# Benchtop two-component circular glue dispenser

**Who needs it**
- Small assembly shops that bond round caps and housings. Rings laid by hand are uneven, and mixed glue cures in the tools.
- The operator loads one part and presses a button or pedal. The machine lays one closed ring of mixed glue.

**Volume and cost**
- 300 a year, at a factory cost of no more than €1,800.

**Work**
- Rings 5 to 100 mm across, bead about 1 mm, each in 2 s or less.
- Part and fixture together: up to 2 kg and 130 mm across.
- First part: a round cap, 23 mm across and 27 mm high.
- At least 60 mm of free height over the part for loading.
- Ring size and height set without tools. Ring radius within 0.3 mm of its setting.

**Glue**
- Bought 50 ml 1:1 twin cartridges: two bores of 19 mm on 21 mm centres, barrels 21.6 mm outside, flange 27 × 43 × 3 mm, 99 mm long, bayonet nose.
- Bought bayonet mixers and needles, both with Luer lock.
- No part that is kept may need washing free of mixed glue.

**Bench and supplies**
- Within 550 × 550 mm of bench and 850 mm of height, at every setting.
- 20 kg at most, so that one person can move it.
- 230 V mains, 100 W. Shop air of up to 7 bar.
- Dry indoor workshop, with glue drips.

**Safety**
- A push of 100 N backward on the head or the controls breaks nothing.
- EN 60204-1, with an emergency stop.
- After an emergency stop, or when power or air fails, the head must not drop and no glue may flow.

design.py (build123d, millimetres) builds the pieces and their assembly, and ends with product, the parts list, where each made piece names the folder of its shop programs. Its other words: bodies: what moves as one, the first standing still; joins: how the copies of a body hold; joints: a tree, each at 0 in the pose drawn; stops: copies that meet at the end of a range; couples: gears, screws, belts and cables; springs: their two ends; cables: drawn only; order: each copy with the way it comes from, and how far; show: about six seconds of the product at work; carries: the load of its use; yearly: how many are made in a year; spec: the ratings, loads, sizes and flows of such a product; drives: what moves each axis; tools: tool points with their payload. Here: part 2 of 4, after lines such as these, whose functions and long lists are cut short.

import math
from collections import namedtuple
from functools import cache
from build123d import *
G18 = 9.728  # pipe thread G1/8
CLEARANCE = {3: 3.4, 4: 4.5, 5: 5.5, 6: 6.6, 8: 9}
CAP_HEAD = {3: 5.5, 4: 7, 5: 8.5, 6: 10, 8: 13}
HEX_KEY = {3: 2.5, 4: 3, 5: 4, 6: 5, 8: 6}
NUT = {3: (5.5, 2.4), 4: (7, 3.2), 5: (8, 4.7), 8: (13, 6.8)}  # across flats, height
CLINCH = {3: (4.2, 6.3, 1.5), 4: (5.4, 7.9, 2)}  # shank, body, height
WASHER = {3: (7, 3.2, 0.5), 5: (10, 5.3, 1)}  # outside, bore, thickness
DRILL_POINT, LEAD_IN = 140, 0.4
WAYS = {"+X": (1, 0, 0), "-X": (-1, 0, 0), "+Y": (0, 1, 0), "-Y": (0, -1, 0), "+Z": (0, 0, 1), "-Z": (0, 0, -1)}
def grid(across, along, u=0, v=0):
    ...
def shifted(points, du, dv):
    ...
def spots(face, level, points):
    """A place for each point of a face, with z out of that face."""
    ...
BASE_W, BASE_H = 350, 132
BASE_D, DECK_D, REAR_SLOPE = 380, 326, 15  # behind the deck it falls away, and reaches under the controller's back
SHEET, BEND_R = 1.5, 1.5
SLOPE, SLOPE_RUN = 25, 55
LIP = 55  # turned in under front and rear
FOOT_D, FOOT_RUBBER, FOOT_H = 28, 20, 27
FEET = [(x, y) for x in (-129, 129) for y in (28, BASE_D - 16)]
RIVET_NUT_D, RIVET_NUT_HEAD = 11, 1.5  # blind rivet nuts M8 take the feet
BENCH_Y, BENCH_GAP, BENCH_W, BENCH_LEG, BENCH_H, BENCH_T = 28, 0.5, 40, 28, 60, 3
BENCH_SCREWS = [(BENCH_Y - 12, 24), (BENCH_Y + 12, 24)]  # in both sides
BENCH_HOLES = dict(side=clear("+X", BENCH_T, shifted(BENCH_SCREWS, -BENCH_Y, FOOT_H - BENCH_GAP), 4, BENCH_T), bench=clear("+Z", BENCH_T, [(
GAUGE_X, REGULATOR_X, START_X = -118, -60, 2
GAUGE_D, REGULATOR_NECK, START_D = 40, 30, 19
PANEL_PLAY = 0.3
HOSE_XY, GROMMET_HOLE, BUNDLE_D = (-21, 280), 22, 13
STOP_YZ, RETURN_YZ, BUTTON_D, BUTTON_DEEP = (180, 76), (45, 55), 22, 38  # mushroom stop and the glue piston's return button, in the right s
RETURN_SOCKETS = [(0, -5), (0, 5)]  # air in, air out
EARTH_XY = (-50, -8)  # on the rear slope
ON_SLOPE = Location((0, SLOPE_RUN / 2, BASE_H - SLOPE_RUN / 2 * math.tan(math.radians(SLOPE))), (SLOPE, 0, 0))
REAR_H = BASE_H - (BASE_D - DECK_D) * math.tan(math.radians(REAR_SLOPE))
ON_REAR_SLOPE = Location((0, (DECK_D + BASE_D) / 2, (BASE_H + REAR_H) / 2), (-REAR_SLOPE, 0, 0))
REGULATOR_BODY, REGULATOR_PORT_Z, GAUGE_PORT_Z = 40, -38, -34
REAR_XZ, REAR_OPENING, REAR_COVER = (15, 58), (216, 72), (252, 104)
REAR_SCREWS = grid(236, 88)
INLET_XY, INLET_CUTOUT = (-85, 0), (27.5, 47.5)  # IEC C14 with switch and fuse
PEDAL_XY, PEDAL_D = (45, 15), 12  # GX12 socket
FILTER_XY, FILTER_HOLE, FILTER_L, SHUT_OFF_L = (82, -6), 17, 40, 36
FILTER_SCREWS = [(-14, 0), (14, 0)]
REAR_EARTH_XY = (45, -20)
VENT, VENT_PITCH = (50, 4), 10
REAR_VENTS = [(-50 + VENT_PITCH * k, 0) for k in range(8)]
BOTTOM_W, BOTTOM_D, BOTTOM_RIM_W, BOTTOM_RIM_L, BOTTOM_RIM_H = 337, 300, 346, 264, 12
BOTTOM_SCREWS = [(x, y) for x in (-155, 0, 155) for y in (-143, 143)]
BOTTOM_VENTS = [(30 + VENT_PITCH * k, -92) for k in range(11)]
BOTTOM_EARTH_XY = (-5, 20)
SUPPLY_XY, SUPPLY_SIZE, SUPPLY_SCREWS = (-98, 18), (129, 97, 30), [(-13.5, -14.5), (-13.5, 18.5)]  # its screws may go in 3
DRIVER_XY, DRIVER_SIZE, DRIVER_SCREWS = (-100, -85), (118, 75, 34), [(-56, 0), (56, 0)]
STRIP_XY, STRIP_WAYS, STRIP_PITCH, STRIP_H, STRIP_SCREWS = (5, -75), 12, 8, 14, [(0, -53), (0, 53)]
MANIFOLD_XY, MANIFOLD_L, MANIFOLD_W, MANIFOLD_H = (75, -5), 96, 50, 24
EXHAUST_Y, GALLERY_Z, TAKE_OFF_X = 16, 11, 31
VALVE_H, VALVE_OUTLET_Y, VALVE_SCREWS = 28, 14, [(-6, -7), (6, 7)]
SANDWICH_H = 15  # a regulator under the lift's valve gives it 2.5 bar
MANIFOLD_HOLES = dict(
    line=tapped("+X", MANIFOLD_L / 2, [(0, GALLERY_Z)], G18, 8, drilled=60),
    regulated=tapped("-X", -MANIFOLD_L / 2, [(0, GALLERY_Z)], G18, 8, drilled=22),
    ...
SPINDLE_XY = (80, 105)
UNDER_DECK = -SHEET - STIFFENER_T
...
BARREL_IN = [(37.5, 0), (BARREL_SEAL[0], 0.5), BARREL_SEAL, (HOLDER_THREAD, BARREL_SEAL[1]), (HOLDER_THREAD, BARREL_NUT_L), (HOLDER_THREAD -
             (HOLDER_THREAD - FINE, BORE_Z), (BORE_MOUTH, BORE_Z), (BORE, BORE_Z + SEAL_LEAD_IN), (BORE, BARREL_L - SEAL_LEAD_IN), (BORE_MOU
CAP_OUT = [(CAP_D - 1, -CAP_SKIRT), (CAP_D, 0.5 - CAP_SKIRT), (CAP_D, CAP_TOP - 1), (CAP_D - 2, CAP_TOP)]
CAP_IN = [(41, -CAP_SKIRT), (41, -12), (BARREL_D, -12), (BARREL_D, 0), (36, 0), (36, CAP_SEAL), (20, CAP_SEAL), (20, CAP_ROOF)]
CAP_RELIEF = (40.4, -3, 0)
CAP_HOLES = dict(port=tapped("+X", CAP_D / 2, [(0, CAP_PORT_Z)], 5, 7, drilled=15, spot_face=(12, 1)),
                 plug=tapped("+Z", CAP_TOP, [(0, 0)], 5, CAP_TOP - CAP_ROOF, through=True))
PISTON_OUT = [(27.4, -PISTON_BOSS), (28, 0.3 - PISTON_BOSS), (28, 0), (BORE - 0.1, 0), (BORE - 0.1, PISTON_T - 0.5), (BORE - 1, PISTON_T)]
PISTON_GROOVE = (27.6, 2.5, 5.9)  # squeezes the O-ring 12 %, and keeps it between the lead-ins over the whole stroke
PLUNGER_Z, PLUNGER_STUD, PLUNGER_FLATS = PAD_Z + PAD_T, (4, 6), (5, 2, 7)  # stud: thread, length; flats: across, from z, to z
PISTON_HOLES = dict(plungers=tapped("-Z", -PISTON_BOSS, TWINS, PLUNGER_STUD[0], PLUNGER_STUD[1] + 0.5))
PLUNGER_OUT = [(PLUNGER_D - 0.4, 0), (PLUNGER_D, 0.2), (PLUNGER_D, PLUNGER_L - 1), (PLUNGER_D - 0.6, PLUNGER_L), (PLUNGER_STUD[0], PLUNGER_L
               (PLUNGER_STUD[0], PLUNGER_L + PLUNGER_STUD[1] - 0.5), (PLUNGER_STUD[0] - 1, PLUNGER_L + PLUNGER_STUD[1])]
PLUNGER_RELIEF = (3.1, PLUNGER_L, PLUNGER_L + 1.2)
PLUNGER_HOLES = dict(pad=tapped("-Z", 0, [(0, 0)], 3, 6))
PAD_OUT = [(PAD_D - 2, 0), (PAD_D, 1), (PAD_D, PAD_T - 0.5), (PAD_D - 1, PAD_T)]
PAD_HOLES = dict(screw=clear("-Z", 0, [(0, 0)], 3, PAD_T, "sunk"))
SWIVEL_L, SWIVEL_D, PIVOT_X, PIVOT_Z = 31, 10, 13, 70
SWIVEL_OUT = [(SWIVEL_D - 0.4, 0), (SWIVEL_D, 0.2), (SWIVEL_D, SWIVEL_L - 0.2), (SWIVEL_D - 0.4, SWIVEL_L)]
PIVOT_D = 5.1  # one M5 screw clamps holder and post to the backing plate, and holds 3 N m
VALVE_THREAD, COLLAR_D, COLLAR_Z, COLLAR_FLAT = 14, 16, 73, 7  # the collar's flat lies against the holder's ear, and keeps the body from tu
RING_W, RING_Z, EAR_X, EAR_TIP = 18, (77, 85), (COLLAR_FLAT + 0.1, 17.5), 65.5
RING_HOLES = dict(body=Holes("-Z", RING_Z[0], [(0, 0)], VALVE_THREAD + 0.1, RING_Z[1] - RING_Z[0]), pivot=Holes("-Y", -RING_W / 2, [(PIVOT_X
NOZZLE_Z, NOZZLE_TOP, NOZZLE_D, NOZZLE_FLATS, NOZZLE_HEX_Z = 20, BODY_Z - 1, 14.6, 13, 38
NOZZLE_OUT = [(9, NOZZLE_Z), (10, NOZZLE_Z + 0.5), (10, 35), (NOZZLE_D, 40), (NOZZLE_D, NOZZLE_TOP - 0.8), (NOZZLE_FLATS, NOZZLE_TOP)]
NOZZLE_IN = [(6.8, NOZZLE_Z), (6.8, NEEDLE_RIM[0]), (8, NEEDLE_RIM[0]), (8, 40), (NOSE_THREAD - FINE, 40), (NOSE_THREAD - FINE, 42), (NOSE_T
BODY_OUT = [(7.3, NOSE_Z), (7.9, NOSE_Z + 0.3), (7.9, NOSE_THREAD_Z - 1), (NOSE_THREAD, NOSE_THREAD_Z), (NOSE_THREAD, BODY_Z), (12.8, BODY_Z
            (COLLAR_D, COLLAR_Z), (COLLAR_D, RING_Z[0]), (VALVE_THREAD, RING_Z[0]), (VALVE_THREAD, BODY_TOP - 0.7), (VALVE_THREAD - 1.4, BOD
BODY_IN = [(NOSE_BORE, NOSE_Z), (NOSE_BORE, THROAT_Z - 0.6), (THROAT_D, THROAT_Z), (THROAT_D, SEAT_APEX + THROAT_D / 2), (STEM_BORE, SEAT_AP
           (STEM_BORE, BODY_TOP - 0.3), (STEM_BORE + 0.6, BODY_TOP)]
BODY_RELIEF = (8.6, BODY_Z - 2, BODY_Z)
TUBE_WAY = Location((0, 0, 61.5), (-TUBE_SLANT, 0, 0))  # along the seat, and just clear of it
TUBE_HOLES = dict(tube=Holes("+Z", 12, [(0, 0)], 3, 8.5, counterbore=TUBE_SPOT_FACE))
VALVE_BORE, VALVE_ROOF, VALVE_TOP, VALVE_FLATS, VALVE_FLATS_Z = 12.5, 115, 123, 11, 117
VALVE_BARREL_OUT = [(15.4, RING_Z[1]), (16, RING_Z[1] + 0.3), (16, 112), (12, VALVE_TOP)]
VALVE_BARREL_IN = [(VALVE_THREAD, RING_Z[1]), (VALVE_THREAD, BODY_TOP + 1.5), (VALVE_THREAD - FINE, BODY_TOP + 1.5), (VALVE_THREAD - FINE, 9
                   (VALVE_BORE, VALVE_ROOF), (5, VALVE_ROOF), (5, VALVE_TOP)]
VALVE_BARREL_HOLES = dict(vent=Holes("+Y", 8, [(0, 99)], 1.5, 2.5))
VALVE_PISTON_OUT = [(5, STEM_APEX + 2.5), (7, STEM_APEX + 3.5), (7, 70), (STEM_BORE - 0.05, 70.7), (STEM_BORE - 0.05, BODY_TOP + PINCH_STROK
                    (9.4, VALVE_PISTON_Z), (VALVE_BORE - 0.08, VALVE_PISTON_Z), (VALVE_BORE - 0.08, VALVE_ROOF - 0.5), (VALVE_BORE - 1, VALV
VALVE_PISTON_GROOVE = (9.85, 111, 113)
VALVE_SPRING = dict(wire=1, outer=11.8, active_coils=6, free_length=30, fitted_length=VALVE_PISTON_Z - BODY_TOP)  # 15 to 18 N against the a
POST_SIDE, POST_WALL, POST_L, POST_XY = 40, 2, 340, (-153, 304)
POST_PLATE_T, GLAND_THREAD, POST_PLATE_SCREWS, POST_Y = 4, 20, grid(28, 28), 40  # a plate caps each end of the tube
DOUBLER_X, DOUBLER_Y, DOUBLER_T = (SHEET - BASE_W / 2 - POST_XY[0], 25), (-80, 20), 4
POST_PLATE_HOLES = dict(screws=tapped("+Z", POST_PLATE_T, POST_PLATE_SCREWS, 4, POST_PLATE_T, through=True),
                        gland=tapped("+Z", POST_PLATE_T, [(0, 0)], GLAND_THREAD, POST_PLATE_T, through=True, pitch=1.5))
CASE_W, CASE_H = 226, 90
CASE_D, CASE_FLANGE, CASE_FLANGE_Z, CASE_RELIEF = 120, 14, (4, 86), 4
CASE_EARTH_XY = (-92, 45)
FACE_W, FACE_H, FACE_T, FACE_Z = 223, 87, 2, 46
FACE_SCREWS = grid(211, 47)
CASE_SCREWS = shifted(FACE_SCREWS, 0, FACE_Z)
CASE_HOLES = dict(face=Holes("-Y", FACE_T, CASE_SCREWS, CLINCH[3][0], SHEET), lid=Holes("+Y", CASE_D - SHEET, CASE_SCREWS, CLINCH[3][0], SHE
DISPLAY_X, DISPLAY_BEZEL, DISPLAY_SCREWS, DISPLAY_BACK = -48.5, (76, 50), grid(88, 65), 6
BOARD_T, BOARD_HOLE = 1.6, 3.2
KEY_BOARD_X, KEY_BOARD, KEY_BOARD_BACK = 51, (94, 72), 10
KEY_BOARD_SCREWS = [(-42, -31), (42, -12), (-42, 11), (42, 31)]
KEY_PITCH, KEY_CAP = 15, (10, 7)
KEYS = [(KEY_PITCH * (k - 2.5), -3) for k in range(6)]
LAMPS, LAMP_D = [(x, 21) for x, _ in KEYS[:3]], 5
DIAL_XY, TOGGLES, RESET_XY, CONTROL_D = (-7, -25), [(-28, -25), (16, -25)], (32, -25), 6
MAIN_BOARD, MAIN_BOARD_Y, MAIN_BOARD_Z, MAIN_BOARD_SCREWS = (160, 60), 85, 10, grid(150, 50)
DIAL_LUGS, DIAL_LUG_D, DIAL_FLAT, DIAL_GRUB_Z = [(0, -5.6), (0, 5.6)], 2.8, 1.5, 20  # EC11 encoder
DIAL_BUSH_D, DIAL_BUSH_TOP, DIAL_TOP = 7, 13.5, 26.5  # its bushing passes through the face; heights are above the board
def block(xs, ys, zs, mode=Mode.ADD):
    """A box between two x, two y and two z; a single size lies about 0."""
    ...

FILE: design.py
def rod(d, z0, z1, mode=Mode.ADD):
    with Locations((0, 0, (z0 + z1) / 2)):
        Cylinder(d / 2, abs(z1 - z0), mode=mode)


def outline(points, plane=Plane.XY, radius=0):
    with BuildSketch(plane) as sketch:
        with BuildLine():
            Polyline(*points, close=True)
        make_face()
        if radius:
            fillet(sketch.vertices(), radius)
    return sketch.sketch


def prism(points, axis, start, end, radius=0, mode=Mode.ADD):
    """An outline in the other two coordinates, drawn out along an axis."""
    plane = {"X": Plane.YZ.offset(start), "Y": Plane.XZ.offset(-start), "Z": Plane.XY.offset(start)}[axis]
    extrude(outline(points, plane, radius), end - start, dir=WAYS["+" + axis], mode=mode)


def corners(xs, ys):
    (x0, x1), (y0, y1) = (s if isinstance(s, tuple) else (-s / 2, s / 2) for s in (xs, ys))
    return [(x0, y0), (x1, y0), (x1, y1), (x0, y1)]


def both_halves(half):
    return half + [(-u, v) for u, v in reversed(half)]


def turned(profile, mode=Mode.ADD):
    revolve(outline([(0, profile[0][1]), *((d / 2, z) for d, z in profile), (0, profile[-1][1])], Plane.XZ), Axis.Z, mode=mode)


def groove(d, z0, z1, depth=5):
    revolve(outline(corners((d / 2, d / 2 + depth), (z0, z1)), Plane.XZ), Axis.Z, mode=Mode.SUBTRACT)


def hexagon(flats, z0, z1, mode=Mode.ADD):
    with BuildSketch(Plane.XY.offset(z0)) as sketch:
        RegularPolygon(flats / 2, 6, major_radius=False)
    extrude(sketch.sketch, z1 - z0, mode=mode)


def pierce(places, d, depth):
    with Locations(*places):
        rod(d, -depth, 0, Mode.SUBTRACT)


def drill(holes):
    for h in holes.values():
        with Locations(*spots(*h[:3])):
            if h.depth:
                rod(h.d, -h.depth, 0, Mode.SUBTRACT)
            if h.blind:
                with Locations((0, 0, -h.depth)):
                    Cone(0, h.d / 2, h.d / 2 / math.tan(math.radians(DRILL_POINT / 2)), align=(Align.CENTER, Align.CENTER, Align.MAX), mode=Mode.SUBTRACT)
            if h.tap:
                rod(h.tap[0], -h.tap[2], 0, Mode.SUBTRACT)
            if h.counterbore:
                rod(h.counterbore[0], -h.counterbore[1], 0, Mode.SUBTRACT)
            if mouth := h.countersink or h.reamed and (h.counterbore or [h.d])[0] + 2 * LEAD_IN:
                Cone(0, mouth / 2, mouth / 2, align=(Align.CENTER, Align.CENTER, Align.MAX), mode=Mode.SUBTRACT)


def base_section(inset):
    """The base seen from the side, to its outer face or a sheet inside it."""
    front = BASE_H - SLOPE_RUN * math.tan(math.radians(SLOPE))
    with BuildSketch(Plane.YZ) as sketch:
        Polygon((0, 0), (BASE_D, 0), (BASE_D, REAR_H), (DECK_D, BASE_H), (SLOPE_RUN, BASE_H), (0, front), align=None)
        fillet(sketch.vertices(), BEND_R + SHEET)
        if inset:
            offset(amount=-inset)
    return sketch.sketch


def folded_box(xs, ys, axis, start, end, sheet=SHEET, bend=BEND_R):
    """A closed sheet section with four bends, from which a channel or an angle is cut."""
    prism(corners(xs, ys), axis, start, end, bend + sheet)
    prism(corners(*((a + sheet, b - sheet) for a, b in (xs, ys))), axis, start, end, bend, Mode.SUBTRACT)


# ================================================================ base
def make_base_shell():
    with BuildPart() as shell:
        extrude(base_section(0), BASE_W / 2, both=True)
        extrude(base_section(SHEET), BASE_W / 2, both=True, mode=Mode.SUBTRACT)
        block(BASE_W, (LIP, BASE_D - LIP), (0, SHEET), Mode.SUBTRACT)
        for x, d in ((GAUGE_X, GAUGE_D), (REGULATOR_X, REGULATOR_NECK), (START_X, START_D)):
            pierce([ON_SLOPE * Pos(x, 0)], d + PANEL_PLAY, SHEET)
        # deck
        for name, d in (("spindle", CLEARANCE[5]), ("sensor", CLEARANCE[5]), ("column", CLEARANCE[8]), ("foot", CLEARANCE[6]), ("pin", CLEARANCE[4])):
            pierce(spots("+Z", BASE_H, shifted(STIFFENER_HOLES[name].points, *SPINDLE_XY)), d, SHEET)
        pierce(spots("+Z", BASE_H, [SPINDLE_XY, HOSE_XY]), GROMMET_HOLE, SHEET)
        pierce(spots("+Z", BASE_H, shifted(POST_PLATE_SCREWS, *POST_XY)), CLEARANCE[4], SHEET)
        pierce(spots("+Z", BASE_H, [POST_XY]), GLAND_THREAD + PANEL_PLAY, SHEET)
        pierce([ON_REAR_SLOPE * Pos(*EARTH_XY)], 4, SHEET)
        # lips
        pierce(spots("-Z", 0, FEET), RIVET_NUT_D, SHEET)
        pierce(spots("-Z", 0, shifted(BOTTOM_SCREWS, 0, BASE_D / 2)), CLINCH[4][0], SHEET)
        # rear wall
        prism(shifted(corners(*REAR_OPENING), *REAR_XZ), "Y", BASE_D - SHEET, BASE_D, 4, Mode.SUBTRACT)
        pierce(spots("+Y", BASE_D, shifted(REAR_SCREWS, *REAR_XZ)), CLINCH[4][0], SHEET)
    return shell.part


def make_left_side():
    with BuildPart() as side:
        extrude(base_section(SHEET), SHEET / 2, both=True)
        pierce(spots("+X", SHEET / 2, BENCH_SCREWS), CLINCH[4][0], SHEET)
    return side.part


def make_right_side():
    with BuildPart() as side:
        add(make_left_side())
        pierce(spots("+X", SHEET / 2, [STOP_YZ, RETURN_YZ]), BUTTON_D + PANEL_PLAY, SHEET)
    return side.part


def make_bench_bracket():
    with BuildPart() as bracket:
        folded_box((0, 2 * BENCH_LEG), (0, 2 * BENCH_H), "Y", -BENCH_W / 2, BENCH_W / 2, BENCH_T, BENCH_T)
        block((0, BENCH_LEG), BENCH_W, (0, BENCH_H), Mode.INTERSECT)
        drill(BENCH_HOLES)
    return bracket.part


def make_bottom_cover():
    with BuildPart() as cover:
        folded_box((-BOTTOM_RIM_W / 2, BOTTOM_RIM_W / 2), (-SHEET, 2 * BOTTOM_RIM_H), "Y", -BOTTOM_RIM_L / 2, BOTTOM_RIM_L / 2)
        split(bisect_by=Plane.XY.offset(BOTTOM_RIM_H), keep=Keep.BOTTOM)
        prism(corners(BOTTOM_W, BOTTOM_D), "Z", -SHEET, 0, 3)
        pierce(BOTTOM_SCREWS + shifted(MANIFOLD_HOLES["feet"].points, *MANIFOLD_XY), CLEARANCE[4], SHEET)
        pierce(shifted(SUPPLY_SCREWS, *SUPPLY_XY), CLEARANCE[3], SHEET)
        pierce([BOTTOM_EARTH_XY], 4, SHEET)
        pierce(shifted(DRIVER_SCREWS, *DRIVER_XY) + shifted(STRIP_SCREWS, *STRIP_XY), CLINCH[3][0], SHEET)
        with BuildSketch():
            with Locations(*BOTTOM_VENTS):
                SlotOverall(*VENT, rotation=90)
        extrude(amount=-SHEET, mode=Mode.SUBTRACT)
    return cover.part


def make_rear_cover():
    with BuildPart() as cover:
        with BuildSketch():
            RectangleRounded(*REAR_COVER, 4)
            with Locations(INLET_XY):
                RectangleRounded(*INLET_CUTOUT, 1, mode=Mode.SUBTRACT)
            with Locations(*REAR_VENTS):
                SlotOverall(*VENT, rotation=90, mode=Mode.SUBTRACT)
            for points, d in ((REAR_SCREWS + shifted(FILTER_SCREWS, *FILTER_XY), CLEARANCE[4]), ([PEDAL_XY], PEDAL_D + PANEL_PLAY), ([FILTER_XY], FILTER_HOLE), ([REAR_EARTH_XY], 4)):
                with Locations(*points):
                    Circle(d / 2, mode=Mode.SUBTRACT)
        extrude(amount=SHEET)
    return cover.part


def make_deck_stiffener():
    with BuildPart() as plate:
        prism(corners(STIFFENER_X, STIFFENER_Y), "Z", UNDER_DECK, -SHEET, 6)
        rod(SPIGOT_D, UNDER_DECK, -SHEET, Mode.SUBTRACT)
        drill(STIFFENER_HOLES)
    return plate.part


def make_manifold():
    with BuildPart() as manifold:
        block(MANIFOLD_L, MANIFOLD_W, (0, MANIFOLD_H))
        drill(MANIFOLD_HOLES)
    return manifold.part


# ================================================================ spindle
def make_bearing_housing():
    with BuildPart() as housing:
        turned(HOUSING_OUT)
        turned(HOUSING_IN, Mode.SUBTRACT)
        drill(HOUSING_HOLES)
    return housing.part


def make_motor_bracket():
    with BuildPart() as bracket:
        prism(corners(BRACKET_SIDE, BRACKET_SIDE), "Z", MOTOR_Z, FLANGE_Z, 4)
        rod(BRACKET_BORE, MOTOR_Z, FLANGE_Z, Mode.SUBTRACT)
        drill(BRACKET_HOLES)
    return bracket.part


def make_spindle_shaft():
    with BuildPart() as shaft:
        turned(SHAFT_OUT)
        groove(*CIRCLIP_GROOVE)
        for x, z0, z1 in SHAFT_FLATS:
            block((x, BEARING_BORE), BEARING_BORE, (z0, z1), Mode.SUBTRACT)
    return shaft.part


def make_bearing_spacer():
    with BuildPart() as spacer:
        turned(SPACER_OUT)
        turned(SPACER_IN, Mode.SUBTRACT)
    return spacer.part


def make_drip_hub():
    """Overhangs the hole in the deck, so that glue can't reach the bearings."""
    with BuildPart() as hub:
        turned(HUB_OUT)
        turned(HUB_IN, Mode.SUBTRACT)
    return hub.part


def make_work_nest():
    with BuildPart() as nest:
        turned(NEST_OUT)
        turned(NEST_SOCKET, Mode.SUBTRACT)
        turned(NEST_CUP, Mode.SUBTRACT)
        with BuildSketch(Plane.XZ.offset(-FINGER_Y)):
            with Locations((0, NEST_TOP)):
                SlotCenterToCenter(2 * (NEST_TOP - FINGER_Z), FINGER_W, rotation=90)
        extrude(amount=-NEST_D / 2, mode=Mode.SUBTRACT)
        drill(NEST_HOLES)
    return nest.part


def make_sensor_post():
    with BuildPart() as post:
        block(SENSOR_POST_W, SENSOR_POST_Y, (0, SENSOR_POST_H))
        drill(SENSOR_POST_HOLES)
    return post.part


# ================================================================ column and height setting
def make_column_foot():
    with BuildPart() as foot:
        prism(COLUMN_FOOT, "Z", -COLUMN_FOOT_T, 0, 5.5)
        drill(COLUMN_FOOT_HOLES)
    return foot.part


def make_column():
    with BuildPart() as column:
        with BuildSketch():
            RectangleRounded(COLUMN_W, COLUMN_D, 2)
            for x, turns in ((-SLOT_X, (0, 90, 180)), (SLOT_X, (0, -90, 180))):
                with Locations(*(Pos(x, 0) * Rot(0, 0, turn) * Pos(0, COLUMN_D / 2) for turn in turns)):
                    Polygon(*both_halves(HALF_SLOT)[::-1], align=None, mode=Mode.SUBTRACT)
            Polygon(*both_halves(HALF_VOID)[::-1], align=None, mode=Mode.SUBTRACT)
            with Locations(*CORES):
                Circle(CORE_D / 2, mode=Mode.SUBTRACT)
        extrude(amount=COLUMN_L)
        drill(COLUMN_HOLES)
    return column.part


def make_top_plate():
    """Its step lies against the column's back, and keeps it from turning."""
    with BuildPart() as plate:
        prism(corners(TOP_X, (-COLUMN_D / 2, BEHIND)), "Z", TOP_T - TOP_BOSS_T, TOP_T, 2)
        block(TOP_X, COLUMN_D, (TOP_T - TOP_BOSS_T, 0), Mode.SUBTRACT)
        drill(TOP_HOLES)
    return plate.part


def lead_screw_profile(thread, journal):
    d = LEAD_JOURNAL - 0.03
    return [(LEAD_D - 1, -thread), (LEAD_D, 0.5 - thread), (LEAD_D, 0), (d, 0), (d, journal - 0.5), (d - 1, journal)]


def make_height_screw():
    with BuildPart() as screw:
        turned(lead_screw_profile(HEIGHT_THREAD_L, HEIGHT_JOURNAL_L))
        pierce(spots("+X", LEAD_JOURNAL / 2, [(0, HEIGHT_PIN_Z)]), HEIGHT_PIN_D, LEAD_JOURNAL)
    return screw.part


def make_lead_nut():
    with BuildPart() as nut:
        turned(LEAD_NUT_OUT)
        groove(*LEAD_NUT_GROOVE)
        rod(LEAD_D, -LEAD_NUT_L, 0, Mode.SUBTRACT)
    return nut.part


def make_carriage():
    (left, right), (run, drop) = CARRIAGE_X, CARRIAGE_BEVEL
    with BuildPart() as carriage:
        prism([(left, 0), (right, 0), (right, CARRIAGE_H - drop), (right - run, CARRIAGE_H), (left, CARRIAGE_H)], "Y", CARRIAGE_FRONT, BEHIND)
        block(CARRIAGE_WAY, (CARRIAGE_FRONT, CARRIAGE_FLOOR), (0, CARRIAGE_H), Mode.SUBTRACT)
        x, size = CARRIAGE_WAY[0], CARRIAGE_LEAD_IN
        prism([(x - size, 0), (x, 0), (x, size)], "Y", CARRIAGE_FRONT, COLUMN_D / 2, mode=Mode.SUBTRACT)
        with Locations((x, COLUMN_D / 2)):
            Cone(size, 0, size, align=(Align.CENTER, Align.CENTER, Align.MIN), mode=Mode.SUBTRACT)
        drill(CARRIAGE_HOLES)
    return carriage.part


def flat_gib(width, screws, holes):
    """It slides on y = 0, and hangs on its screws by the dimples in its back."""
    (low, top), bevel = FLAT_GIB_Z, FLAT_GIB_BEVEL
    with BuildPart() as gib:
        prism([(bevel, low), (FLAT_GIB_T, low), (FLAT_GIB_T, top), (bevel, top), (0, top - bevel), (0, low + bevel)], "X", -width / 2, width / 2)
        pierce(spots("+Y", FLAT_GIB_T, screws), *FLAT_GIB_DIMPLE)
        drill(holes)
    return gib.part


def make_rear_gib():
    return flat_gib(REAR_GIB_W, REAR_GIB_SCREWS, REAR_GIB_HOLES)


def make_side_gib():
    return flat_gib(SIDE_GIB_W, SIDE_GIB_SCREWS, {})


def make_nut_plate():
    (left, right), x, y = NUT_PLATE_X, COLUMN_W / 2 + NUT_PLATE_GAP, COLUMN_D / 2 + NUT_PLATE_GAP
    with BuildPart() as plate:
        prism([(left, NUT_PLATE_FRONT), (right, NUT_PLATE_FRONT), (right, BEHIND), (left, BEHIND), (left, y), (x, y), (x, -y), (left, -y)], "Z", -NUT_PLATE_T, 0, 4.5)
        drill(NUT_PLATE_HOLES)
    return plate.part


# ================================================================ trim slides
def tail_section(less=0):
    return shifted(both_halves([(TAIL_ROOT - less, 0), (TAIL_W / 2 - less, TAIL_H)]), -GIB_W / 2, 0)


def dovetail_bar(far_end, holes):
    less, run = TAIL_LEAD_IN
    with BuildPart() as bar:
        block((far_end, END_L), BAR_W, (-BAR_T, 0))
        prism(tail_section(), "X", far_end + run, 0)
        loft([outline(tail_section(less), Plane.YZ.offset(far_end)), outline(tail_section(), Plane.YZ.offset(far_end + run))], ruled=True)
        drill(holes)
    return bar.part


def dog_slot(dog, travel):
    """From x to x: the slot in a block's floor whose ends meet the M4 stop screw."""
    return dog + travel[0] - 2, dog + travel[1] + 2


CROSS_SLOT, DEPTH_SLOT = dog_slot(CROSS_DOG, (-RADIUS_RANGE[1], -RADIUS_RANGE[0])), dog_slot(DEPTH_DOG, DEPTH_RANGE)


def dovetail_block(ends, slot, holes):
    with BuildPart() as slide:
        block(ends, BLOCK_W, (SLIDE_PLAY, BLOCK_T))
        prism(both_halves([(GROOVE_MOUTH, 0), (GROOVE_MOUTH + GROOVE_H * TAIL_LEAN, GROOVE_H)]), "X", *ends, mode=Mode.SUBTRACT)
        with BuildSketch():
            with Locations((sum(slot) / 2, -GIB_W / 2)):
                SlotOverall(slot[1] - slot[0], DOG_SLOT_W)
        extrude(amount=DOG_SLOT_Z, mode=Mode.SUBTRACT)
        drill(holes)
    return slide.part


def make_cross_guide():
    return dovetail_bar(CROSS_BAR, CROSS_GUIDE_HOLES)


def make_depth_ram():
    return dovetail_bar(DEPTH_BAR, RAM_HOLES)


def make_cross_slide():
    return dovetail_block(CROSS_BLOCK, CROSS_SLOT, CROSS_SLIDE_HOLES)


def make_depth_block():
    return dovetail_block(DEPTH_BLOCK, DEPTH_SLOT, DEPTH_BLOCK_HOLES)


def gib_section():
    low, high = GIB_GAP, GROOVE_H - GIB_GAP
    return [(GROOVE_MOUTH + z * TAIL_LEAN - inward, z) for inward, z in ((GIB_W, low), (GIB_BACK, low), (GIB_BACK, high), (GIB_W, high))]


def make_gib():
    with BuildPart() as gib:
        prism(gib_section(), "X", -GIB_L / 2, GIB_L / 2)
        pierce(spots("+Y", GIB_SEAT + GIB_W, [(x, GROOVE_H / 2) for x in GIB_SCREWS]), DIMPLE_D, GIB_W)
    return gib.part


def end_block(holes):
    with BuildPart() as end:
        block((0, END_L), BLOCK_W, (0, BLOCK_T))
        drill(holes)
    return end.part


def make_cross_end_block():
    return end_block(END_HOLES)


def make_depth_end_block():
    return end_block(RAM_END_HOLES)


def make_trim_screw():
    with BuildPart() as screw:
        turned(lead_screw_profile(TRIM_THREAD_L, TRIM_JOURNAL_L))
        block(LEAD_D, (TRIM_FLAT[0], LEAD_D), TRIM_FLAT[1:], Mode.SUBTRACT)
    return screw.part


def make_rod_clamp():
    with BuildPart() as clamp:
        prism(ROD_CLAMP, "Z", 0, BLOCK_T)
        drill(ROD_CLAMP_HOLES)
    return clamp.part


def chamfered_rod(d, length):
    with BuildPart() as bar:
        rod(d, 0, length)
        chamfer(bar.edges().filter_by(GeomType.CIRCLE), d / 10)
    return bar.part


def make_stop_rod():
    return chamfered_rod(ROD_D, ROD_L)


# ================================================================ lift
def make_lift_plate():
    with BuildPart() as plate:
        prism(corners(LIFT_PLATE_X, LIFT_PLATE_Y), "Z", -LIFT_PLATE_T, 0, 2)
        block(LIFT_PLATE_X, RAM_SEAT_Y, (-LIFT_PLATE_T, RAM_SEAT - LIFT_PLATE_T), Mode.SUBTRACT)
        drill(LIFT_PLATE_HOLES)
    return plate.part


def make_cylinder_mount():
    with BuildPart() as mount:
        prism(corners(MOUNT_W, (-LIFT_PLATE_T, MOUNT_FRONT)), "Y", 0, MOUNT_T, 2)
        drill(MOUNT_HOLES)
    return mount.part


def make_stop_block():
    with BuildPart() as stop:
        block(STOP_BLOCK_X, (0, STOP_BLOCK_H), (0, STOP_BLOCK_T))
        drill(STOP_BLOCK_HOLES)
    return stop.part


def make_saddle():
    with BuildPart() as saddle:
        prism(corners(SADDLE_X, SADDLE_Y), "Z", 0, SADDLE_T, 2)
        drill(SADDLE_HOLES)
    return saddle.part


def make_rod_lug():
    with BuildPart() as lug:
        block(LUG_W, LUG_H, (-LUG_T, 0))
        drill(LUG_HOLES)
    return lug.part


def make_stop_dog():
    with BuildPart() as dog:
        block(DOG_W, DOG_Y, (-DOG_T, 0))
        drill(DOG_HOLES)
    return dog.part


def make_dog_strip():
    with BuildPart() as strip:
        prism(corners(DOG_W, DOG_Y), "Z", 0, DOG_STRIP_T, 0.5)
        pierce(spots("+Z", DOG_STRIP_T, DOG_SCREWS), CLEARANCE[3], DOG_STRIP_T)
        pierce(spots("+Z", DOG_STRIP_T, [DOG_STRIP_EYE]), PIN_HOLE, DOG_STRIP_T)
    return strip.part


def make_backing_plate():
    with BuildPart() as plate:
        with BuildSketch() as sketch:
            Polygon(*PLATE, align=None)
            fillet(sketch.vertices(), 2)
            with Locations(PLATE_SLOT_XY):
                SlotOverall(*PLATE_SLOT, rotation=PLATE_SLANT, mode=Mode.SUBTRACT)
        extrude(amount=PLATE_T)
        drill(PLATE_HOLES)
    return plate.part

def make_head_clamp():
    with BuildPart() as clamp:
        block(CLAMP_W, (CLAMP_GAP / 2, HEAD_OUT), CLAMP_H)
        Cylinder(BARREL_D / 2, CLAMP_H, mode=Mode.SUBTRACT)
        drill(CLAMP_HOLES)
    return clamp.part


def make_clamp_strap():
    with BuildPart() as strap:
        with BuildSketch() as sketch:
            Circle(BARREL_D / 2 + STRAP_T)
            Rectangle(CLAMP_W, CLAMP_GAP + 2 * CLAMP_EAR)
            fillet(sketch.vertices().filter_by(lambda v: abs(v.X) < CLAMP_W / 2 - 1), 3.5)
            Circle(BARREL_D / 2, mode=Mode.SUBTRACT)
        extrude(amount=CLAMP_H / 2, both=True)
        split(bisect_by=Plane.XZ.offset(CLAMP_GAP / 2))
        drill(STRAP_HOLES)
    return strap.part


# ================================================================ glue drive
def make_cartridge_holder():
    """The cartridge slides in from the front; the ledges under its flange take the thrust. Above, it closes the barrel."""
    slot, (y, z) = TUBE_D + 2 * CARTRIDGE_PLAY, FUNNEL_YZ
    with BuildPart() as holder:
        turned(HOLDER_OUT)
        turned(HOLDER_IN, Mode.SUBTRACT)
        groove(*HOLDER_RELIEF)
        for width, depth in ((slot, LEDGE), (PAD_ROOM_W, PAD_ROOM)):
            with BuildSketch():
                SlotCenterToCenter(TWIN, width, rotation=90)
            extrude(amount=depth, mode=Mode.SUBTRACT)
        block(slot, (-CAP_D, 0), (0, LEDGE), Mode.SUBTRACT)
        prism(corners(CARTRIDGE_FLANGE[0] + 2 * CARTRIDGE_PLAY, (-CAP_D, CARTRIDGE_FLANGE[1] / 2 + CARTRIDGE_PLAY)), "Z", LEDGE, LEDGE + FLANGE_T + CARTRIDGE_PLAY, FLANGE_R, Mode.SUBTRACT)
        prism([(y, z), (y - FUNNEL_DEPTH, z + FUNNEL_DEPTH), (y - FUNNEL_DEPTH, z - FUNNEL_DEPTH)], "X", -CAP_D / 2, CAP_D / 2, mode=Mode.SUBTRACT)
        drill(HOLDER_HOLES)
        with Locations(*TWINS):
            rod(*PLUNGER_GROOVE, Mode.SUBTRACT)
        with Locations(Rot(0, 0, RETURN_TURN)):
            drill(RETURN_HOLES)
    return holder.part


def make_glue_barrel():
    with BuildPart() as barrel:
        turned(BARREL_OUT)
        turned(BARREL_IN, Mode.SUBTRACT)
    return barrel.part


def make_barrel_cap():
    with BuildPart() as cap:
        turned(CAP_OUT)
        turned(CAP_IN, Mode.SUBTRACT)
        rod(*CAP_RELIEF, Mode.SUBTRACT)
        drill(CAP_HOLES)
    return cap.part


def make_glue_piston():
    with BuildPart() as piston:
        turned(PISTON_OUT)
        groove(*PISTON_GROOVE)
        drill(PISTON_HOLES)
    return piston.part


def make_plunger():
    """Shoulders at both ends fix the pad's height."""
    across, *zs = PLUNGER_FLATS
    with BuildPart() as plunger:
        turned(PLUNGER_OUT)
        groove(*PLUNGER_RELIEF)
        drill(PLUNGER_HOLES)
        with PolarLocations(across / 2, 2):
            block((0, PLUNGER_D), PLUNGER_D, tuple(zs), Mode.SUBTRACT)
    return plunger.part


def make_plunger_pad():
    with BuildPart() as pad:
        turned(PAD_OUT)
        drill(PAD_HOLES)
    return pad.part


def tube(outer, inner, length):
    with BuildPart() as sleeve:
        rod(outer, 0, length)
        rod(inner, 0, length, Mode.SUBTRACT)
    return sleeve.part


def coil(spring):
    return tube(spring["outer"], spring["outer"] - 2 * spring["wire"], spring["fitted_length"])


# ================================================================ outlet valve
def make_swivel_post():
    with BuildPart() as post:
        turned(SWIVEL_OUT)
        rod(PIVOT_D, 0, SWIVEL_L, Mode.SUBTRACT)
    return post.part


def make_valve_holder():
    (low, top), ear, tip = RING_Z, EAR_X, EAR_TIP
    with BuildPart() as holder:
        with BuildSketch(Plane.XZ) as sketch:
            Polygon((-RING_W / 2, low), (ear[0], low), (ear[0], tip), (ear[1], tip), (ear[1], top), (-RING_W / 2, top), align=None)
            fillet(sketch.vertices().filter_by(lambda v: v.X > PIVOT_X or v.Y < PIVOT_Z), 4)
        extrude(amount=RING_W / 2, both=True)
        drill(RING_HOLES)
    return holder.part


def make_valve_body():
    with BuildPart() as body:
        turned(BODY_OUT)
        turned(BODY_IN, Mode.SUBTRACT)
        groove(*BODY_RELIEF)
        block((COLLAR_FLAT, COLLAR_D), COLLAR_D, (COLLAR_Z, RING_Z[0]), Mode.SUBTRACT)
        with Locations(TUBE_WAY):
            drill(TUBE_HOLES)
    return body.part


def make_valve_barrel():
    with BuildPart() as barrel:
        turned(VALVE_BARREL_OUT)
        turned(VALVE_BARREL_IN, Mode.SUBTRACT)
        drill(VALVE_BARREL_HOLES)
        with PolarLocations(VALVE_FLATS / 2, 2, 90):
            block((0, VALVE_FLATS), 2 * VALVE_FLATS, (VALVE_FLATS_Z, VALVE_TOP), Mode.SUBTRACT)
    return barrel.part


def make_valve_piston():
    """Piston and pinching stem in one; its shoulder meets the body before the tube is cut."""
    with BuildPart() as piston:
        turned(VALVE_PISTON_OUT)
        groove(*VALVE_PISTON_GROOVE)
    return piston.part


def make_nozzle():
    with BuildPart() as nozzle:
        turned(NOZZLE_OUT)
        turned(NOZZLE_IN, Mode.SUBTRACT)
        with PolarLocations(NOZZLE_FLATS / 2, 6, 30):
            block((0, NOZZLE_D), NOZZLE_D, (NOZZLE_HEX_Z, NOZZLE_TOP), Mode.SUBTRACT)
    return nozzle.part


def make_valve_spring():
    return coil(VALVE_SPRING)


# ================================================================ controller
def make_post():
    with BuildPart() as post:
        with BuildSketch():
            RectangleRounded(POST_SIDE, POST_SIDE, POST_WALL + 1)
            RectangleRounded(POST_SIDE - 2 * POST_WALL, POST_SIDE - 2 * POST_WALL, 1, mode=Mode.SUBTRACT)
        extrude(amount=POST_L)
    return post.part


def make_wall_doubler():
    with BuildPart() as plate:
        prism(corners(DOUBLER_X, DOUBLER_Y), "Z", 0, DOUBLER_T, 3)
        pierce(spots("+Z", DOUBLER_T, [(0, 0)]), GLAND_THREAD + PANEL_PLAY, DOUBLER_T)
        pierce(spots("+Z", DOUBLER_T, POST_PLATE_SCREWS), CLEARANCE[4], DOUBLER_T)
    return plate.part


def make_post_plate(holes=POST_PLATE_HOLES):
    with BuildPart() as plate:
        with BuildSketch():
            RectangleRounded(POST_SIDE, POST_SIDE, POST_WALL + 1)
        extrude(amount=POST_PLATE_T)
        drill(holes)
    return plate.part


def make_controller_case(holes=CASE_HOLES):
    across, back, top, reach = (-CASE_W / 2, CASE_W / 2), CASE_D - SHEET, CASE_H - SHEET, CASE_RELIEF
    with BuildPart() as flanges:
        folded_box(across, (FACE_T, back), "Z", *CASE_FLANGE_Z)
        block(CASE_W - 2 * CASE_FLANGE, (0, CASE_D), (0, CASE_H), Mode.SUBTRACT)
    with BuildPart() as case:
        folded_box(across, (0, 2 * CASE_H), "Y", FACE_T, back)
        split(bisect_by=Plane.XY.offset(top), keep=Keep.BOTTOM)
        for ys in ((FACE_T, FACE_T + reach), (back - reach, back)):
            with Locations(*((x, 0) for x in across)):
                block(2 * reach, ys, (0, top), Mode.SUBTRACT)
        add(flanges.part)
        drill(holes)
        pierce(spots("-Z", 0, shifted(MAIN_BOARD_SCREWS, 0, MAIN_BOARD_Y)), CLINCH[3][0], SHEET)
        pierce(spots("-Z", 0, shifted(POST_PLATE_SCREWS, 0, POST_Y)), CLEARANCE[4], SHEET)
        pierce(spots("-Z", 0, [(0, POST_Y)]), GLAND_THREAD + 2 * PANEL_PLAY, SHEET)
        pierce(spots("-Z", 0, [CASE_EARTH_XY]), 4, SHEET)
    return case.part


def make_controller_lid():
    with BuildPart() as lid:
        folded_box((-CASE_D, CASE_D), (-CASE_H, CASE_H), "X", -CASE_W / 2, CASE_W / 2)
        block(CASE_W, (FACE_T, CASE_D), (0, CASE_H), Mode.INTERSECT)
        pierce(spots("+Y", CASE_D, CASE_SCREWS), CLEARANCE[3] + 0.2, SHEET)
    return lid.part


def make_controller_face():
    with BuildPart() as face:
        with BuildSketch():
            RectangleRounded(FACE_W, FACE_H, 1)
            for x, y in FACE_SCREWS:  # slots, open to the edge
                with Locations((math.copysign(FACE_W / 2, x), y)):
                    SlotCenterToCenter(FACE_W - 2 * abs(x), CLEARANCE[3], mode=Mode.SUBTRACT)
            with Locations((DISPLAY_X, 0)):
                Rectangle(*(s + 2 * PANEL_PLAY for s in DISPLAY_BEZEL), mode=Mode.SUBTRACT)
                with Locations(*DISPLAY_SCREWS):
                    Circle(CLEARANCE[3] / 2, mode=Mode.SUBTRACT)
            with Locations((KEY_BOARD_X, 0)):
                with Locations(*KEYS):
                    RectangleRounded(*(s + 2 * PANEL_PLAY for s in KEY_CAP), 2, mode=Mode.SUBTRACT)
                for points, d in ((LAMPS, LAMP_D + PANEL_PLAY), ([RESET_XY, *TOGGLES], CONTROL_D + 2 * PANEL_PLAY), ([DIAL_XY], DIAL_BUSH_D + 2 * PANEL_PLAY)):
                    with Locations(*points):
                        Circle(d / 2, mode=Mode.SUBTRACT)
        extrude(amount=FACE_T)
    return face.part


def bare_board(size, screws):
    with BuildPart() as board:
        with BuildSketch():
            Rectangle(*size)
            with Locations(*screws):
                Circle(BOARD_HOLE / 2, mode=Mode.SUBTRACT)
        extrude(amount=BOARD_T)
    return board.part


def make_key_board():
    with BuildPart() as board:
        add(bare_board(KEY_BOARD, KEY_BOARD_SCREWS))
        pierce(spots("+Z", BOARD_T, shifted(DIAL_LUGS, *DIAL_XY)), DIAL_LUG_D, BOARD_T)
    return board.part


def make_main_board():
    return bare_board(MAIN_BOARD, MAIN_BOARD_SCREWS)


# ================================================================ bought: fasteners and seals
@cache
def make_cap_screw(m, length):
    with BuildPart() as screw:
        turned([(0.78 * m, -length), (m, 0.12 * m - length), (m, 0), (CAP_HEAD[m], 0), (CAP_HEAD[m], 0.9 * m), (0.9 * CAP_HEAD[m], m)])
        hexagon(HEX_KEY[m], 0.45 * m, m, Mode.SUBTRACT)
    return screw.part


@cache
def make_button_screw(m, length):
    with BuildPart() as screw:
        turned([(0.78 * m, -length), (m, 0.12 * m - length), (m, 0), (1.9 * m, 0), (1.9 * m, 0.1 * m), (1.55 * m, 0.35 * m), (0.9 * m, 0.55 * m)])
        hexagon(0.62 * m, 0.2 * m, m, Mode.SUBTRACT)
    return screw.part


@cache
def make_sunk_screw(m, length):
    with BuildPart() as screw:
        turned([(0.8 * m, -length), (m, 0.1 * m - length), (m, -0.62 * m), (2.24 * m, 0)])
        hexagon(0.62 * m, -0.44 * m, 0, Mode.SUBTRACT)
    return screw.part


@cache
def make_set_screw(m, length):
    with BuildPart() as screw:
        turned([(0.78 * m, -length), (m, 0.12 * m - length), (m, 0)])
        hexagon(m / 2, -m / 2, 0, Mode.SUBTRACT)
    return screw.part


@cache
def make_nut(m, flats=None, height=None):
    with BuildPart() as nut:
        hexagon(flats or NUT[m][0], 0, height or NUT[m][1])
        Hole(m / 2)
    return nut.part


@cache
def make_clinch_nut(m):
    shank, body, height = CLINCH[m]
    with BuildPart() as nut:
        turned([(shank, -0.9), (shank, 0), (body, 0), (body, height)])
        Hole(m / 2)
    return nut.part


@cache
def round_part(*profile, bore=0):
    with BuildPart() as part:
        turned(profile)
        if bore:
            rod(bore, profile[0][1], profile[-1][1], Mode.SUBTRACT)
    return part.part


def make_washer(m):
    return tube(*WASHER[m])


def make_weld_standoff():
    with BuildPart() as standoff:
        turned([(6.5, 0), (6.5, 0.8), (5, 0.8), (5, KEY_BOARD_BACK)])
        rod(3, 3, KEY_BOARD_BACK, Mode.SUBTRACT)
    return standoff.part


def make_slot_nut(length=7.8, holes=((0, 0),)):
    with BuildPart() as nut:
        prism(both_halves([(6.2, -4.2), (8, -2.4), (8, 0), (3.9, 0), (3.9, 1.6)]), "Y", -length / 2, length / 2)
        with Locations(*holes):
            Hole(2.5)
    return nut.part


def make_corner_bracket():
    with BuildPart() as angle:
        prism([(0, 0), (ANGLE_LEG, 0), (ANGLE_LEG, ANGLE_WALL), (ANGLE_WALL, ANGLE_LEG), (0, ANGLE_LEG)], "Y", -ANGLE_W / 2, ANGLE_W / 2)
        block((ANGLE_WALL, ANGLE_LEG), ANGLE_W - 4, (ANGLE_WALL, ANGLE_LEG), Mode.SUBTRACT)
        pierce(spots("+Z", ANGLE_WALL, [(ANGLE_HOLE, 0)]) + spots("+X", ANGLE_WALL, [(0, ANGLE_HOLE)]), CLEARANCE[5], ANGLE_WALL)
    return angle.part


def make_o_ring(bore, cord):
    with BuildPart() as ring:
        Torus((bore + cord) / 2, cord / 2)
    return ring.part


def make_circlip():
    with BuildPart() as clip:
        add(tube(15.5, CIRCLIP_GROOVE[0], 1))
        block((0, 10), 2, (0, 1), Mode.SUBTRACT)
    return clip.part


def make_flanged_bush():
    return round_part((BUSH_D - 0.5, -BUSH_L), (BUSH_D + 0.04, 0.5 - BUSH_L), (BUSH_D + 0.04, 0), (12, 0), (12, BUSH_FLANGE), bore=LEAD_JOURNAL + 0.02)


def make_grommet(d, wall):
    return round_part((d + 3, -wall - 1.5), (d + 4, -wall), (d, -wall), (d, 0), (d + 4, 0), (d + 2, 1.2), bore=17)


def make_cable_gland():
    """Its insert has a hole for each of the five cables"""
    with BuildPart() as gland:
        turned([(GLAND_THREAD, -8), (GLAND_THREAD, 19), (23, 19), (17, 24)])
        for z0, z1 in ((0, 4), (9, 19)):
            hexagon(24, z0, z1)
        Hole(7.2)
    return gland.part


def make_ring_terminal():
    with BuildPart() as terminal:
        rod(8, 0, 0.8)
        block((0, 9), 4, (0, 0.8))
        block((8, 17), 5, (0, 5))
        Hole(2.15)
    return terminal.part


def make_hose_clip():
    with BuildPart() as clip:
        block((-5, CLIP_EYE[0]), 10, (0, 1.2))
        with Locations(*spots("+Y", 0, [CLIP_EYE])):
            rod(BUNDLE_D + 2.6, -5, 5)
            rod(BUNDLE_D + 0.2, -5, 5, Mode.SUBTRACT)
        Hole(CLEARANCE[4] / 2)
    return clip.part


def make_hose_tie(d=BUNDLE_D, width=3.6):
    with BuildPart() as tie:
        rod(d + 2, -width / 2, width / 2)
        block(width + 1, (d / 2 + 0.3, d / 2 + width), width + 1)
        Hole(d / 2)
    return tie.part


def make_foot():
    with BuildPart() as foot:
        rod(FOOT_D, -FOOT_H, FOOT_RUBBER - FOOT_H)
        fillet(foot.edges().filter_by(GeomType.CIRCLE), 3)
    return foot.part


def make_foot_stud():
    with BuildPart() as stud:
        hexagon(13, FOOT_RUBBER - FOOT_H, -RIVET_NUT_HEAD)
        rod(8, -RIVET_NUT_HEAD, 14.5)
    return stud.part


def make_rivet_nut():
    """As set: its neck has folded to a collar behind the sheet."""
    return round_part((16, -RIVET_NUT_HEAD), (16, 0), (RIVET_NUT_D, 0), (RIVET_NUT_D, SHEET), (14.8, SHEET), (14.8, SHEET + 1.8), (10.9, SHEET + 1.8), (10.9, 12.5), bore=8)


# ================================================================ bought: knobs
def lobes(d, count, z0, z1, depth=0.09):
    with BuildSketch(Plane.XY.offset(z0)) as star:
        Circle(d / 2)
        with PolarLocations(d * (0.5 + 1 / count - depth), count):
            Circle(d / count, mode=Mode.SUBTRACT)
        fillet(star.vertices(), d * 0.3 / count)
    extrude(star.sketch, z1 - z0)


def make_height_knob():
    with BuildPart() as knob:
        lobes(27, 7, 15, 26)
        turned([(27, 15), (27, 24.5), (23, 26)], Mode.INTERSECT)
        turned([(11, 0), (11, 3), (14, 4), (15, 15)])
        rod(LEAD_JOURNAL, 0, 16, Mode.SUBTRACT)
        pierce(spots("+X", 8, [(0, KNOB_PIN_Z)]), HEIGHT_PIN_D, 16)
    return knob.part


def make_height_lock():
    with BuildPart() as knob:
        lobes(25, 7, 8, 16)
        turned([(4, -HEIGHT_LOCK_STUD), (5, 0.5 - HEIGHT_LOCK_STUD), (5, 0), (12, 0), (12, 8)])
    return knob.part


def make_trim_knob():
    with BuildPart() as knob:
        lobes(23, 8, 0, 12, 0.06)
        turned([(20, 0), (23.2, 1.5), (23.2, 10), (19, 12)], Mode.INTERSECT)
        rod(LEAD_JOURNAL, 0, 10.5, Mode.SUBTRACT)
        pierce(spots("+Y", 12, [(0, TRIM_GRUB_Z)]), 4, 12)
    return knob.part


def make_trim_lock():
    with BuildPart() as knob:
        lobes(19, 8, 0, 17, 0.06)
        turned([(10, 0), (19.2, 14), (19.2, 16), (17, 17)], Mode.INTERSECT)
        turned([(3, -LOCK_STUD), (4, 0.5 - LOCK_STUD), (4, 0)])
    return knob.part


def make_cartridge_keeper():
    with BuildPart() as screw:
        lobes(10, 12, 0, 3, 0.04)
        turned([(0.4, 0.2 - KEEPER_L), (KEEPER_M, KEEPER_M / 2 - KEEPER_L), (KEEPER_M, 0)])
    return screw.part


# ================================================================ bought: spindle drive
def make_motor():
    with BuildPart() as motor:
        block(MOTOR_SIDE, MOTOR_SIDE, (-56, 0))
        chamfer(motor.edges().filter_by(Axis.Z), 3)
        with Locations(*grid(MOTOR_SIDE, MOTOR_SIDE)):
            block(19, 19, (-56, -5), Mode.SUBTRACT)
        rod(MOTOR_PILOT, 0, 1.6)
        block((-MOTOR_SIDE / 2 - 6, 0), 14, (-52, -44))  # lead plug
        pierce(MOTOR_SCREWS, 5.1, 5)
        rod(8.1, -50, 1.6, Mode.SUBTRACT)
    return motor.part


def make_motor_shaft():
    with BuildPart() as shaft:
        turned([(8, -49.9), (8, 20.5), (7, 21)])
        block((COUPLING_BORE / 2 - FLAT, 8), 8, (6, 21), Mode.SUBTRACT)
    return shaft.part


def make_coupling():
    with BuildPart() as coupling:
        Cylinder(10, COUPLING_L)
        for z in (-2.4, -0.4, 1.6):
            groove(12, z, z + 0.8)
        Hole(COUPLING_BORE / 2)
        pierce(spots("+X", 10, COUPLING_SCREWS), 4, 10)
    return coupling.part


def make_workpiece():
    """A small end cap; the ring of glue goes round its boss."""
    return round_part((WORK_D - 1, 0), (WORK_D, 0.5), (WORK_D, 26.5), (WORK_D - 1, 27))


def make_home_sensor():
    with BuildPart() as sensor:
        block(SENSOR_W, SENSOR_L, (0, SENSOR_T))
        pierce(spots("+Z", SENSOR_T, SENSOR_SCREWS), BOARD_HOLE, SENSOR_T)
    return sensor.part


# ================================================================ bought: air
FITTING_H = {4: 16.7, 6: 19, 8: 23}  # seat to collar, by tube


@cache
def make_fitting(thread, hose):
    top, body = FITTING_H[hose], hose + 5.8
    with BuildPart() as fitting:
        turned([(thread, -4 if thread == 5 else -6), (thread, 0), (body, 0), (body, top - 6), (body - 1.5, top - 2.2), (hose + 2, top - 2.2), (hose + 2, top - 1), (body - 1, top - 1), (body - 1, top)])
        hexagon(10 if thread == 5 else max(13, hose + 6), 0, 4)
        Hole(hose / 2 - 0.75)
        rod(hose, top - 12, top, Mode.SUBTRACT)
    return fitting.part


ELBOW_H, ELBOW_REACH = 10, 22
THROTTLE_H, THROTTLE_REACH = 7, 18
SMALL_ELBOW_H, SMALL_ELBOW_REACH = 7, 13


def make_elbow():
    with BuildPart() as elbow:
        turned([(G18, -6), (G18, 0), (12.5, 0), (12.5, 16.5)])
        with Locations(*spots("+X", 0, [(0, ELBOW_H)])):
            rod(11.5, 0, ELBOW_REACH)
            rod(6, 0, ELBOW_REACH, Mode.SUBTRACT)
        rod(4.5, -6, ELBOW_H, Mode.SUBTRACT)
    return elbow.part


def make_small_elbow():
    with BuildPart() as elbow:
        turned([(5, -3.5), (5, 0), (8.5, 0), (8.5, SMALL_ELBOW_H + 4)])
        with Locations(*spots("+Y", 0, [(0, SMALL_ELBOW_H)])):
            rod(8, 0, SMALL_ELBOW_REACH)
            rod(4, 0, SMALL_ELBOW_REACH, Mode.SUBTRACT)
        rod(2.5, -3.5, SMALL_ELBOW_H, Mode.SUBTRACT)
    return elbow.part


def make_throttle():
    with BuildPart() as throttle:
        turned([(5, -3.5), (5, 0), (8, 0), (8, 2), (10, 2), (10, 13), (7, 13), (7, 15), (3, 15), (3, 18), (5, 18), (5, 21)])
        with Locations(*spots("+X", 0, [(0, THROTTLE_H)])):
            rod(9, 0, 7)
            rod(2, 0, 7, Mode.SUBTRACT)
        rod(2.5, -3.5, THROTTLE_H + 2, Mode.SUBTRACT)
    return throttle.part


def make_throttle_socket():
    return round_part((9.5, 7), (9.5, THROTTLE_REACH - 3), (8, THROTTLE_REACH), bore=4)


def make_port_plug():
    with BuildPart() as plug:
        rod(G18, -6, 0)
        hexagon(12, 0, 4)
    return plug.part


def make_cap_plug():
    with BuildPart() as plug:
        turned([(5, -4), (5, 0), (10, 0), (10, 4.2), (8.4, 5)])
        hexagon(HEX_KEY[5], 2, 5, Mode.SUBTRACT)
    return plug.part


def make_return_button():
    with BuildPart() as button:
        turned([(21, -BUTTON_DEEP), (21, -14), (BUTTON_D, -14), (BUTTON_D, 0), (25, 0), (25, 0.8), (22, 1.8), (18, 1.8), (17, 2.5)])
        pierce(spots("-Z", -BUTTON_DEEP, RETURN_SOCKETS), 4, 12)
    return button.part


def make_shut_off():
    """Its sleeve, slid back, shuts the supply and vents the machine."""
    with BuildPart() as valve:
        turned([(G18, -6), (G18, 0), (14, 0), (14, 6), (22, 6), (22, 24), (14, 24), (14, SHUT_OFF_L - 6)])
        hexagon(14, SHUT_OFF_L - 6, SHUT_OFF_L)
        Hole(2.5)
        rod(G18, SHUT_OFF_L - 8, SHUT_OFF_L, Mode.SUBTRACT)
    return valve.part


def make_lift_regulator():
    with BuildPart() as regulator:
        block(18, (-30, 56), (-SANDWICH_H, 0))
        with Locations(*spots("+Y", 56, [(0, -SANDWICH_H / 2)])):
            rod(10, 0, 14)
        pierce([(0, y) for y in (-EXHAUST_Y, 0, EXHAUST_Y)], 4.5, SANDWICH_H)
        pierce(VALVE_SCREWS, 3.3, SANDWICH_H)
    return regulator.part


def make_solenoid_valve():
    with BuildPart() as valve:
        block(18, 60, (0, VALVE_H))
        pierce(spots("+Z", VALVE_H, [(0, -VALVE_OUTLET_Y), (0, VALVE_OUTLET_Y)]), G18, 8)
        pierce(spots("-Z", 0, [(0, y) for y in (-EXHAUST_Y, 0, EXHAUST_Y)]), 4.5, 6)
        pierce(spots("+Z", VALVE_H, VALVE_SCREWS), 3.3, VALVE_H)
        pierce(spots("+Z", VALVE_H, VALVE_SCREWS), 6.4, 3.2)
    return valve.part


def make_valve_coil():
    with BuildPart() as solenoid:
        block(18, (30, 42), (1, VALVE_H))
        block(17, (42, 68), (2, VALVE_H))
        block(16, (47, 63), (VALVE_H, VALVE_H + 22))  # plug, form C
        with Locations(*spots("+Y", 68, [(0, 15)])):
            rod(12, 0, 7)
    return solenoid.part


def make_regulator():
    half = REGULATOR_BODY / 2
    with BuildPart() as regulator:
        turned([(38, -24), (38, -SHEET), (REGULATOR_NECK, -SHEET), (REGULATOR_NECK, 9), (20, 9), (20, 34)])
        prism(corners(REGULATOR_BODY, REGULATOR_BODY), "Z", -50, -24, 5)
        for face, level in (("+X", half), ("-X", -half), ("+Y", half)):
            pierce(spots(face, level, [(0, REGULATOR_PORT_Z)]), G18, 8)
    return regulator.part


def make_regulator_knob():
    with BuildPart() as knob:
        turned([(29, 9), (27, 39), (25.5, 41.5), (22, 42.5)])
        with PolarLocations(15, 12):
            rod(3.6, 16, 43, Mode.SUBTRACT)
        rod(20.2, 9, 34.1, Mode.SUBTRACT)
    return knob.part


def make_gauge():
    with BuildPart() as gauge:
        turned([(14, GAUGE_PORT_Z), (14, -22), (GAUGE_D, -22), (GAUGE_D, 0), (45, 0), (45, 2.5), (43, 4.5), (38, 4.5), (35.6, 3.5), (37, 3.5), (37, -1)])
        rod(5, GAUGE_PORT_Z, GAUGE_PORT_Z + 6, Mode.SUBTRACT)
    return gauge.part


def make_gauge_dial():
    with BuildPart() as dial:
        rod(37, -1, 1)
        Hole(0.75)
        with PolarLocations(15, 11, -45, 270, endpoint=True):
            block(4, 0.7, (0.6, 1), Mode.SUBTRACT)
    return dial.part


def make_gauge_pointer():
    with BuildPart() as pointer:
        prism([(-8, -1.1), (15, -0.4), (15, 0.4), (-8, 1.1)], "Z", 1.4, 1.9)
        turned([(1.5, -1), (1.5, 1), (4, 1), (4, 2.3)])
    return pointer.part


def make_air_filter():
    with BuildPart() as head:
        prism(corners(FILTER_L, (0, FILTER_L)), "Y", -16, 16, 2)
        with Locations(*spots("-Y", -16, [(0, FILTER_L / 2)])):
            rod(30, 0, 10)
            rod(26, 10, 35)  # locking knob
        pierce(spots("-Z", 0, [(0, 0)]) + spots("+Z", FILTER_L, [(0, 0)]), G18, 8)
        pierce(spots("-Z", 0, FILTER_SCREWS), 4, 8)
    return head.part


def make_lift_cylinder():
    with BuildPart() as body:
        turned([(10, -8), (10, 0), (18, 0), (18, 12), (17, 12), (17, LIFT_BODY_L - 12), (18, LIFT_BODY_L - 12), (18, LIFT_BODY_L - 1), (16, LIFT_BODY_L)])
        turned([(5.1, -8), (5.1, 12), (16, 12), (16, LIFT_BODY_L - 12)], Mode.SUBTRACT)
        for z in LIFT_PORTS:
            block((-10, -LIFT_CAP_FLAT), 18, (z - 6, z + 6), Mode.SUBTRACT)
        pierce(spots("-X", -LIFT_CAP_FLAT, [(0, z) for z in LIFT_PORTS]), 5, 4.5)
        for z in (12, LIFT_BODY_L - 14):  # the caps reach into the barrel
            with Locations((0, 0, z)):
                add(tube(16.5, 5.1, 2))
    return body.part


def make_lift_rod():
    top = LIFT_BODY_L - 14 - LIFT
    low = top - (LIFT_BODY_L - 28 - LIFT_STROKE)
    return round_part((4, -28 - LIFT), (5, -27.5 - LIFT), (5, low), (15.9, low), (15.9, top))


def make_floating_joint():
    with BuildPart() as coupler:
        turned([(4, -8), (5, -7.5), (5, 0), (8, 0), (8, 5), (12, 5), (12, FLOAT_L - 9), (8, FLOAT_L - 9), (8, FLOAT_L)])
        for z in (0, FLOAT_L - 4):
            hexagon(8, z, z + 4)
        rod(5, FLOAT_L - 7, FLOAT_L, Mode.SUBTRACT)
    return coupler.part


def make_reed_switch():
    with BuildPart() as switch:
        block(7, (8, 15), 18)
        Hole(8.8)
    return switch.part


def make_rail():
    with BuildPart() as rail:
        prism(both_halves([(6, 0), (6, 4.5), (5, 5.5), (6, 6.5), (6, 8)]), "Y", -RAIL_L / 2, RAIL_L / 2)
        with Locations(*spots("+Z", 8, RAIL_SCREWS)):
            CounterBoreHole(1.75, 3, 4.5)
    return rail.part


def make_runner():
    with BuildPart() as runner:
        block(27, 45.4, (3, RAIL_H))
        prism(both_halves([(6.04, 0), (6.04, 4.5), (5.04, 5.5), (6.04, 6.5), (6.04, 8.04)]), "Y", -23, 23, mode=Mode.SUBTRACT)
        pierce(spots("+Z", RAIL_H, RUNNER_SCREWS), 3, 4)
    return runner.part


def make_stop_bolt():
    with BuildPart() as bolt:
        hexagon(8, -8, -4)
        rod(5, -48, -8)
    return bolt.part
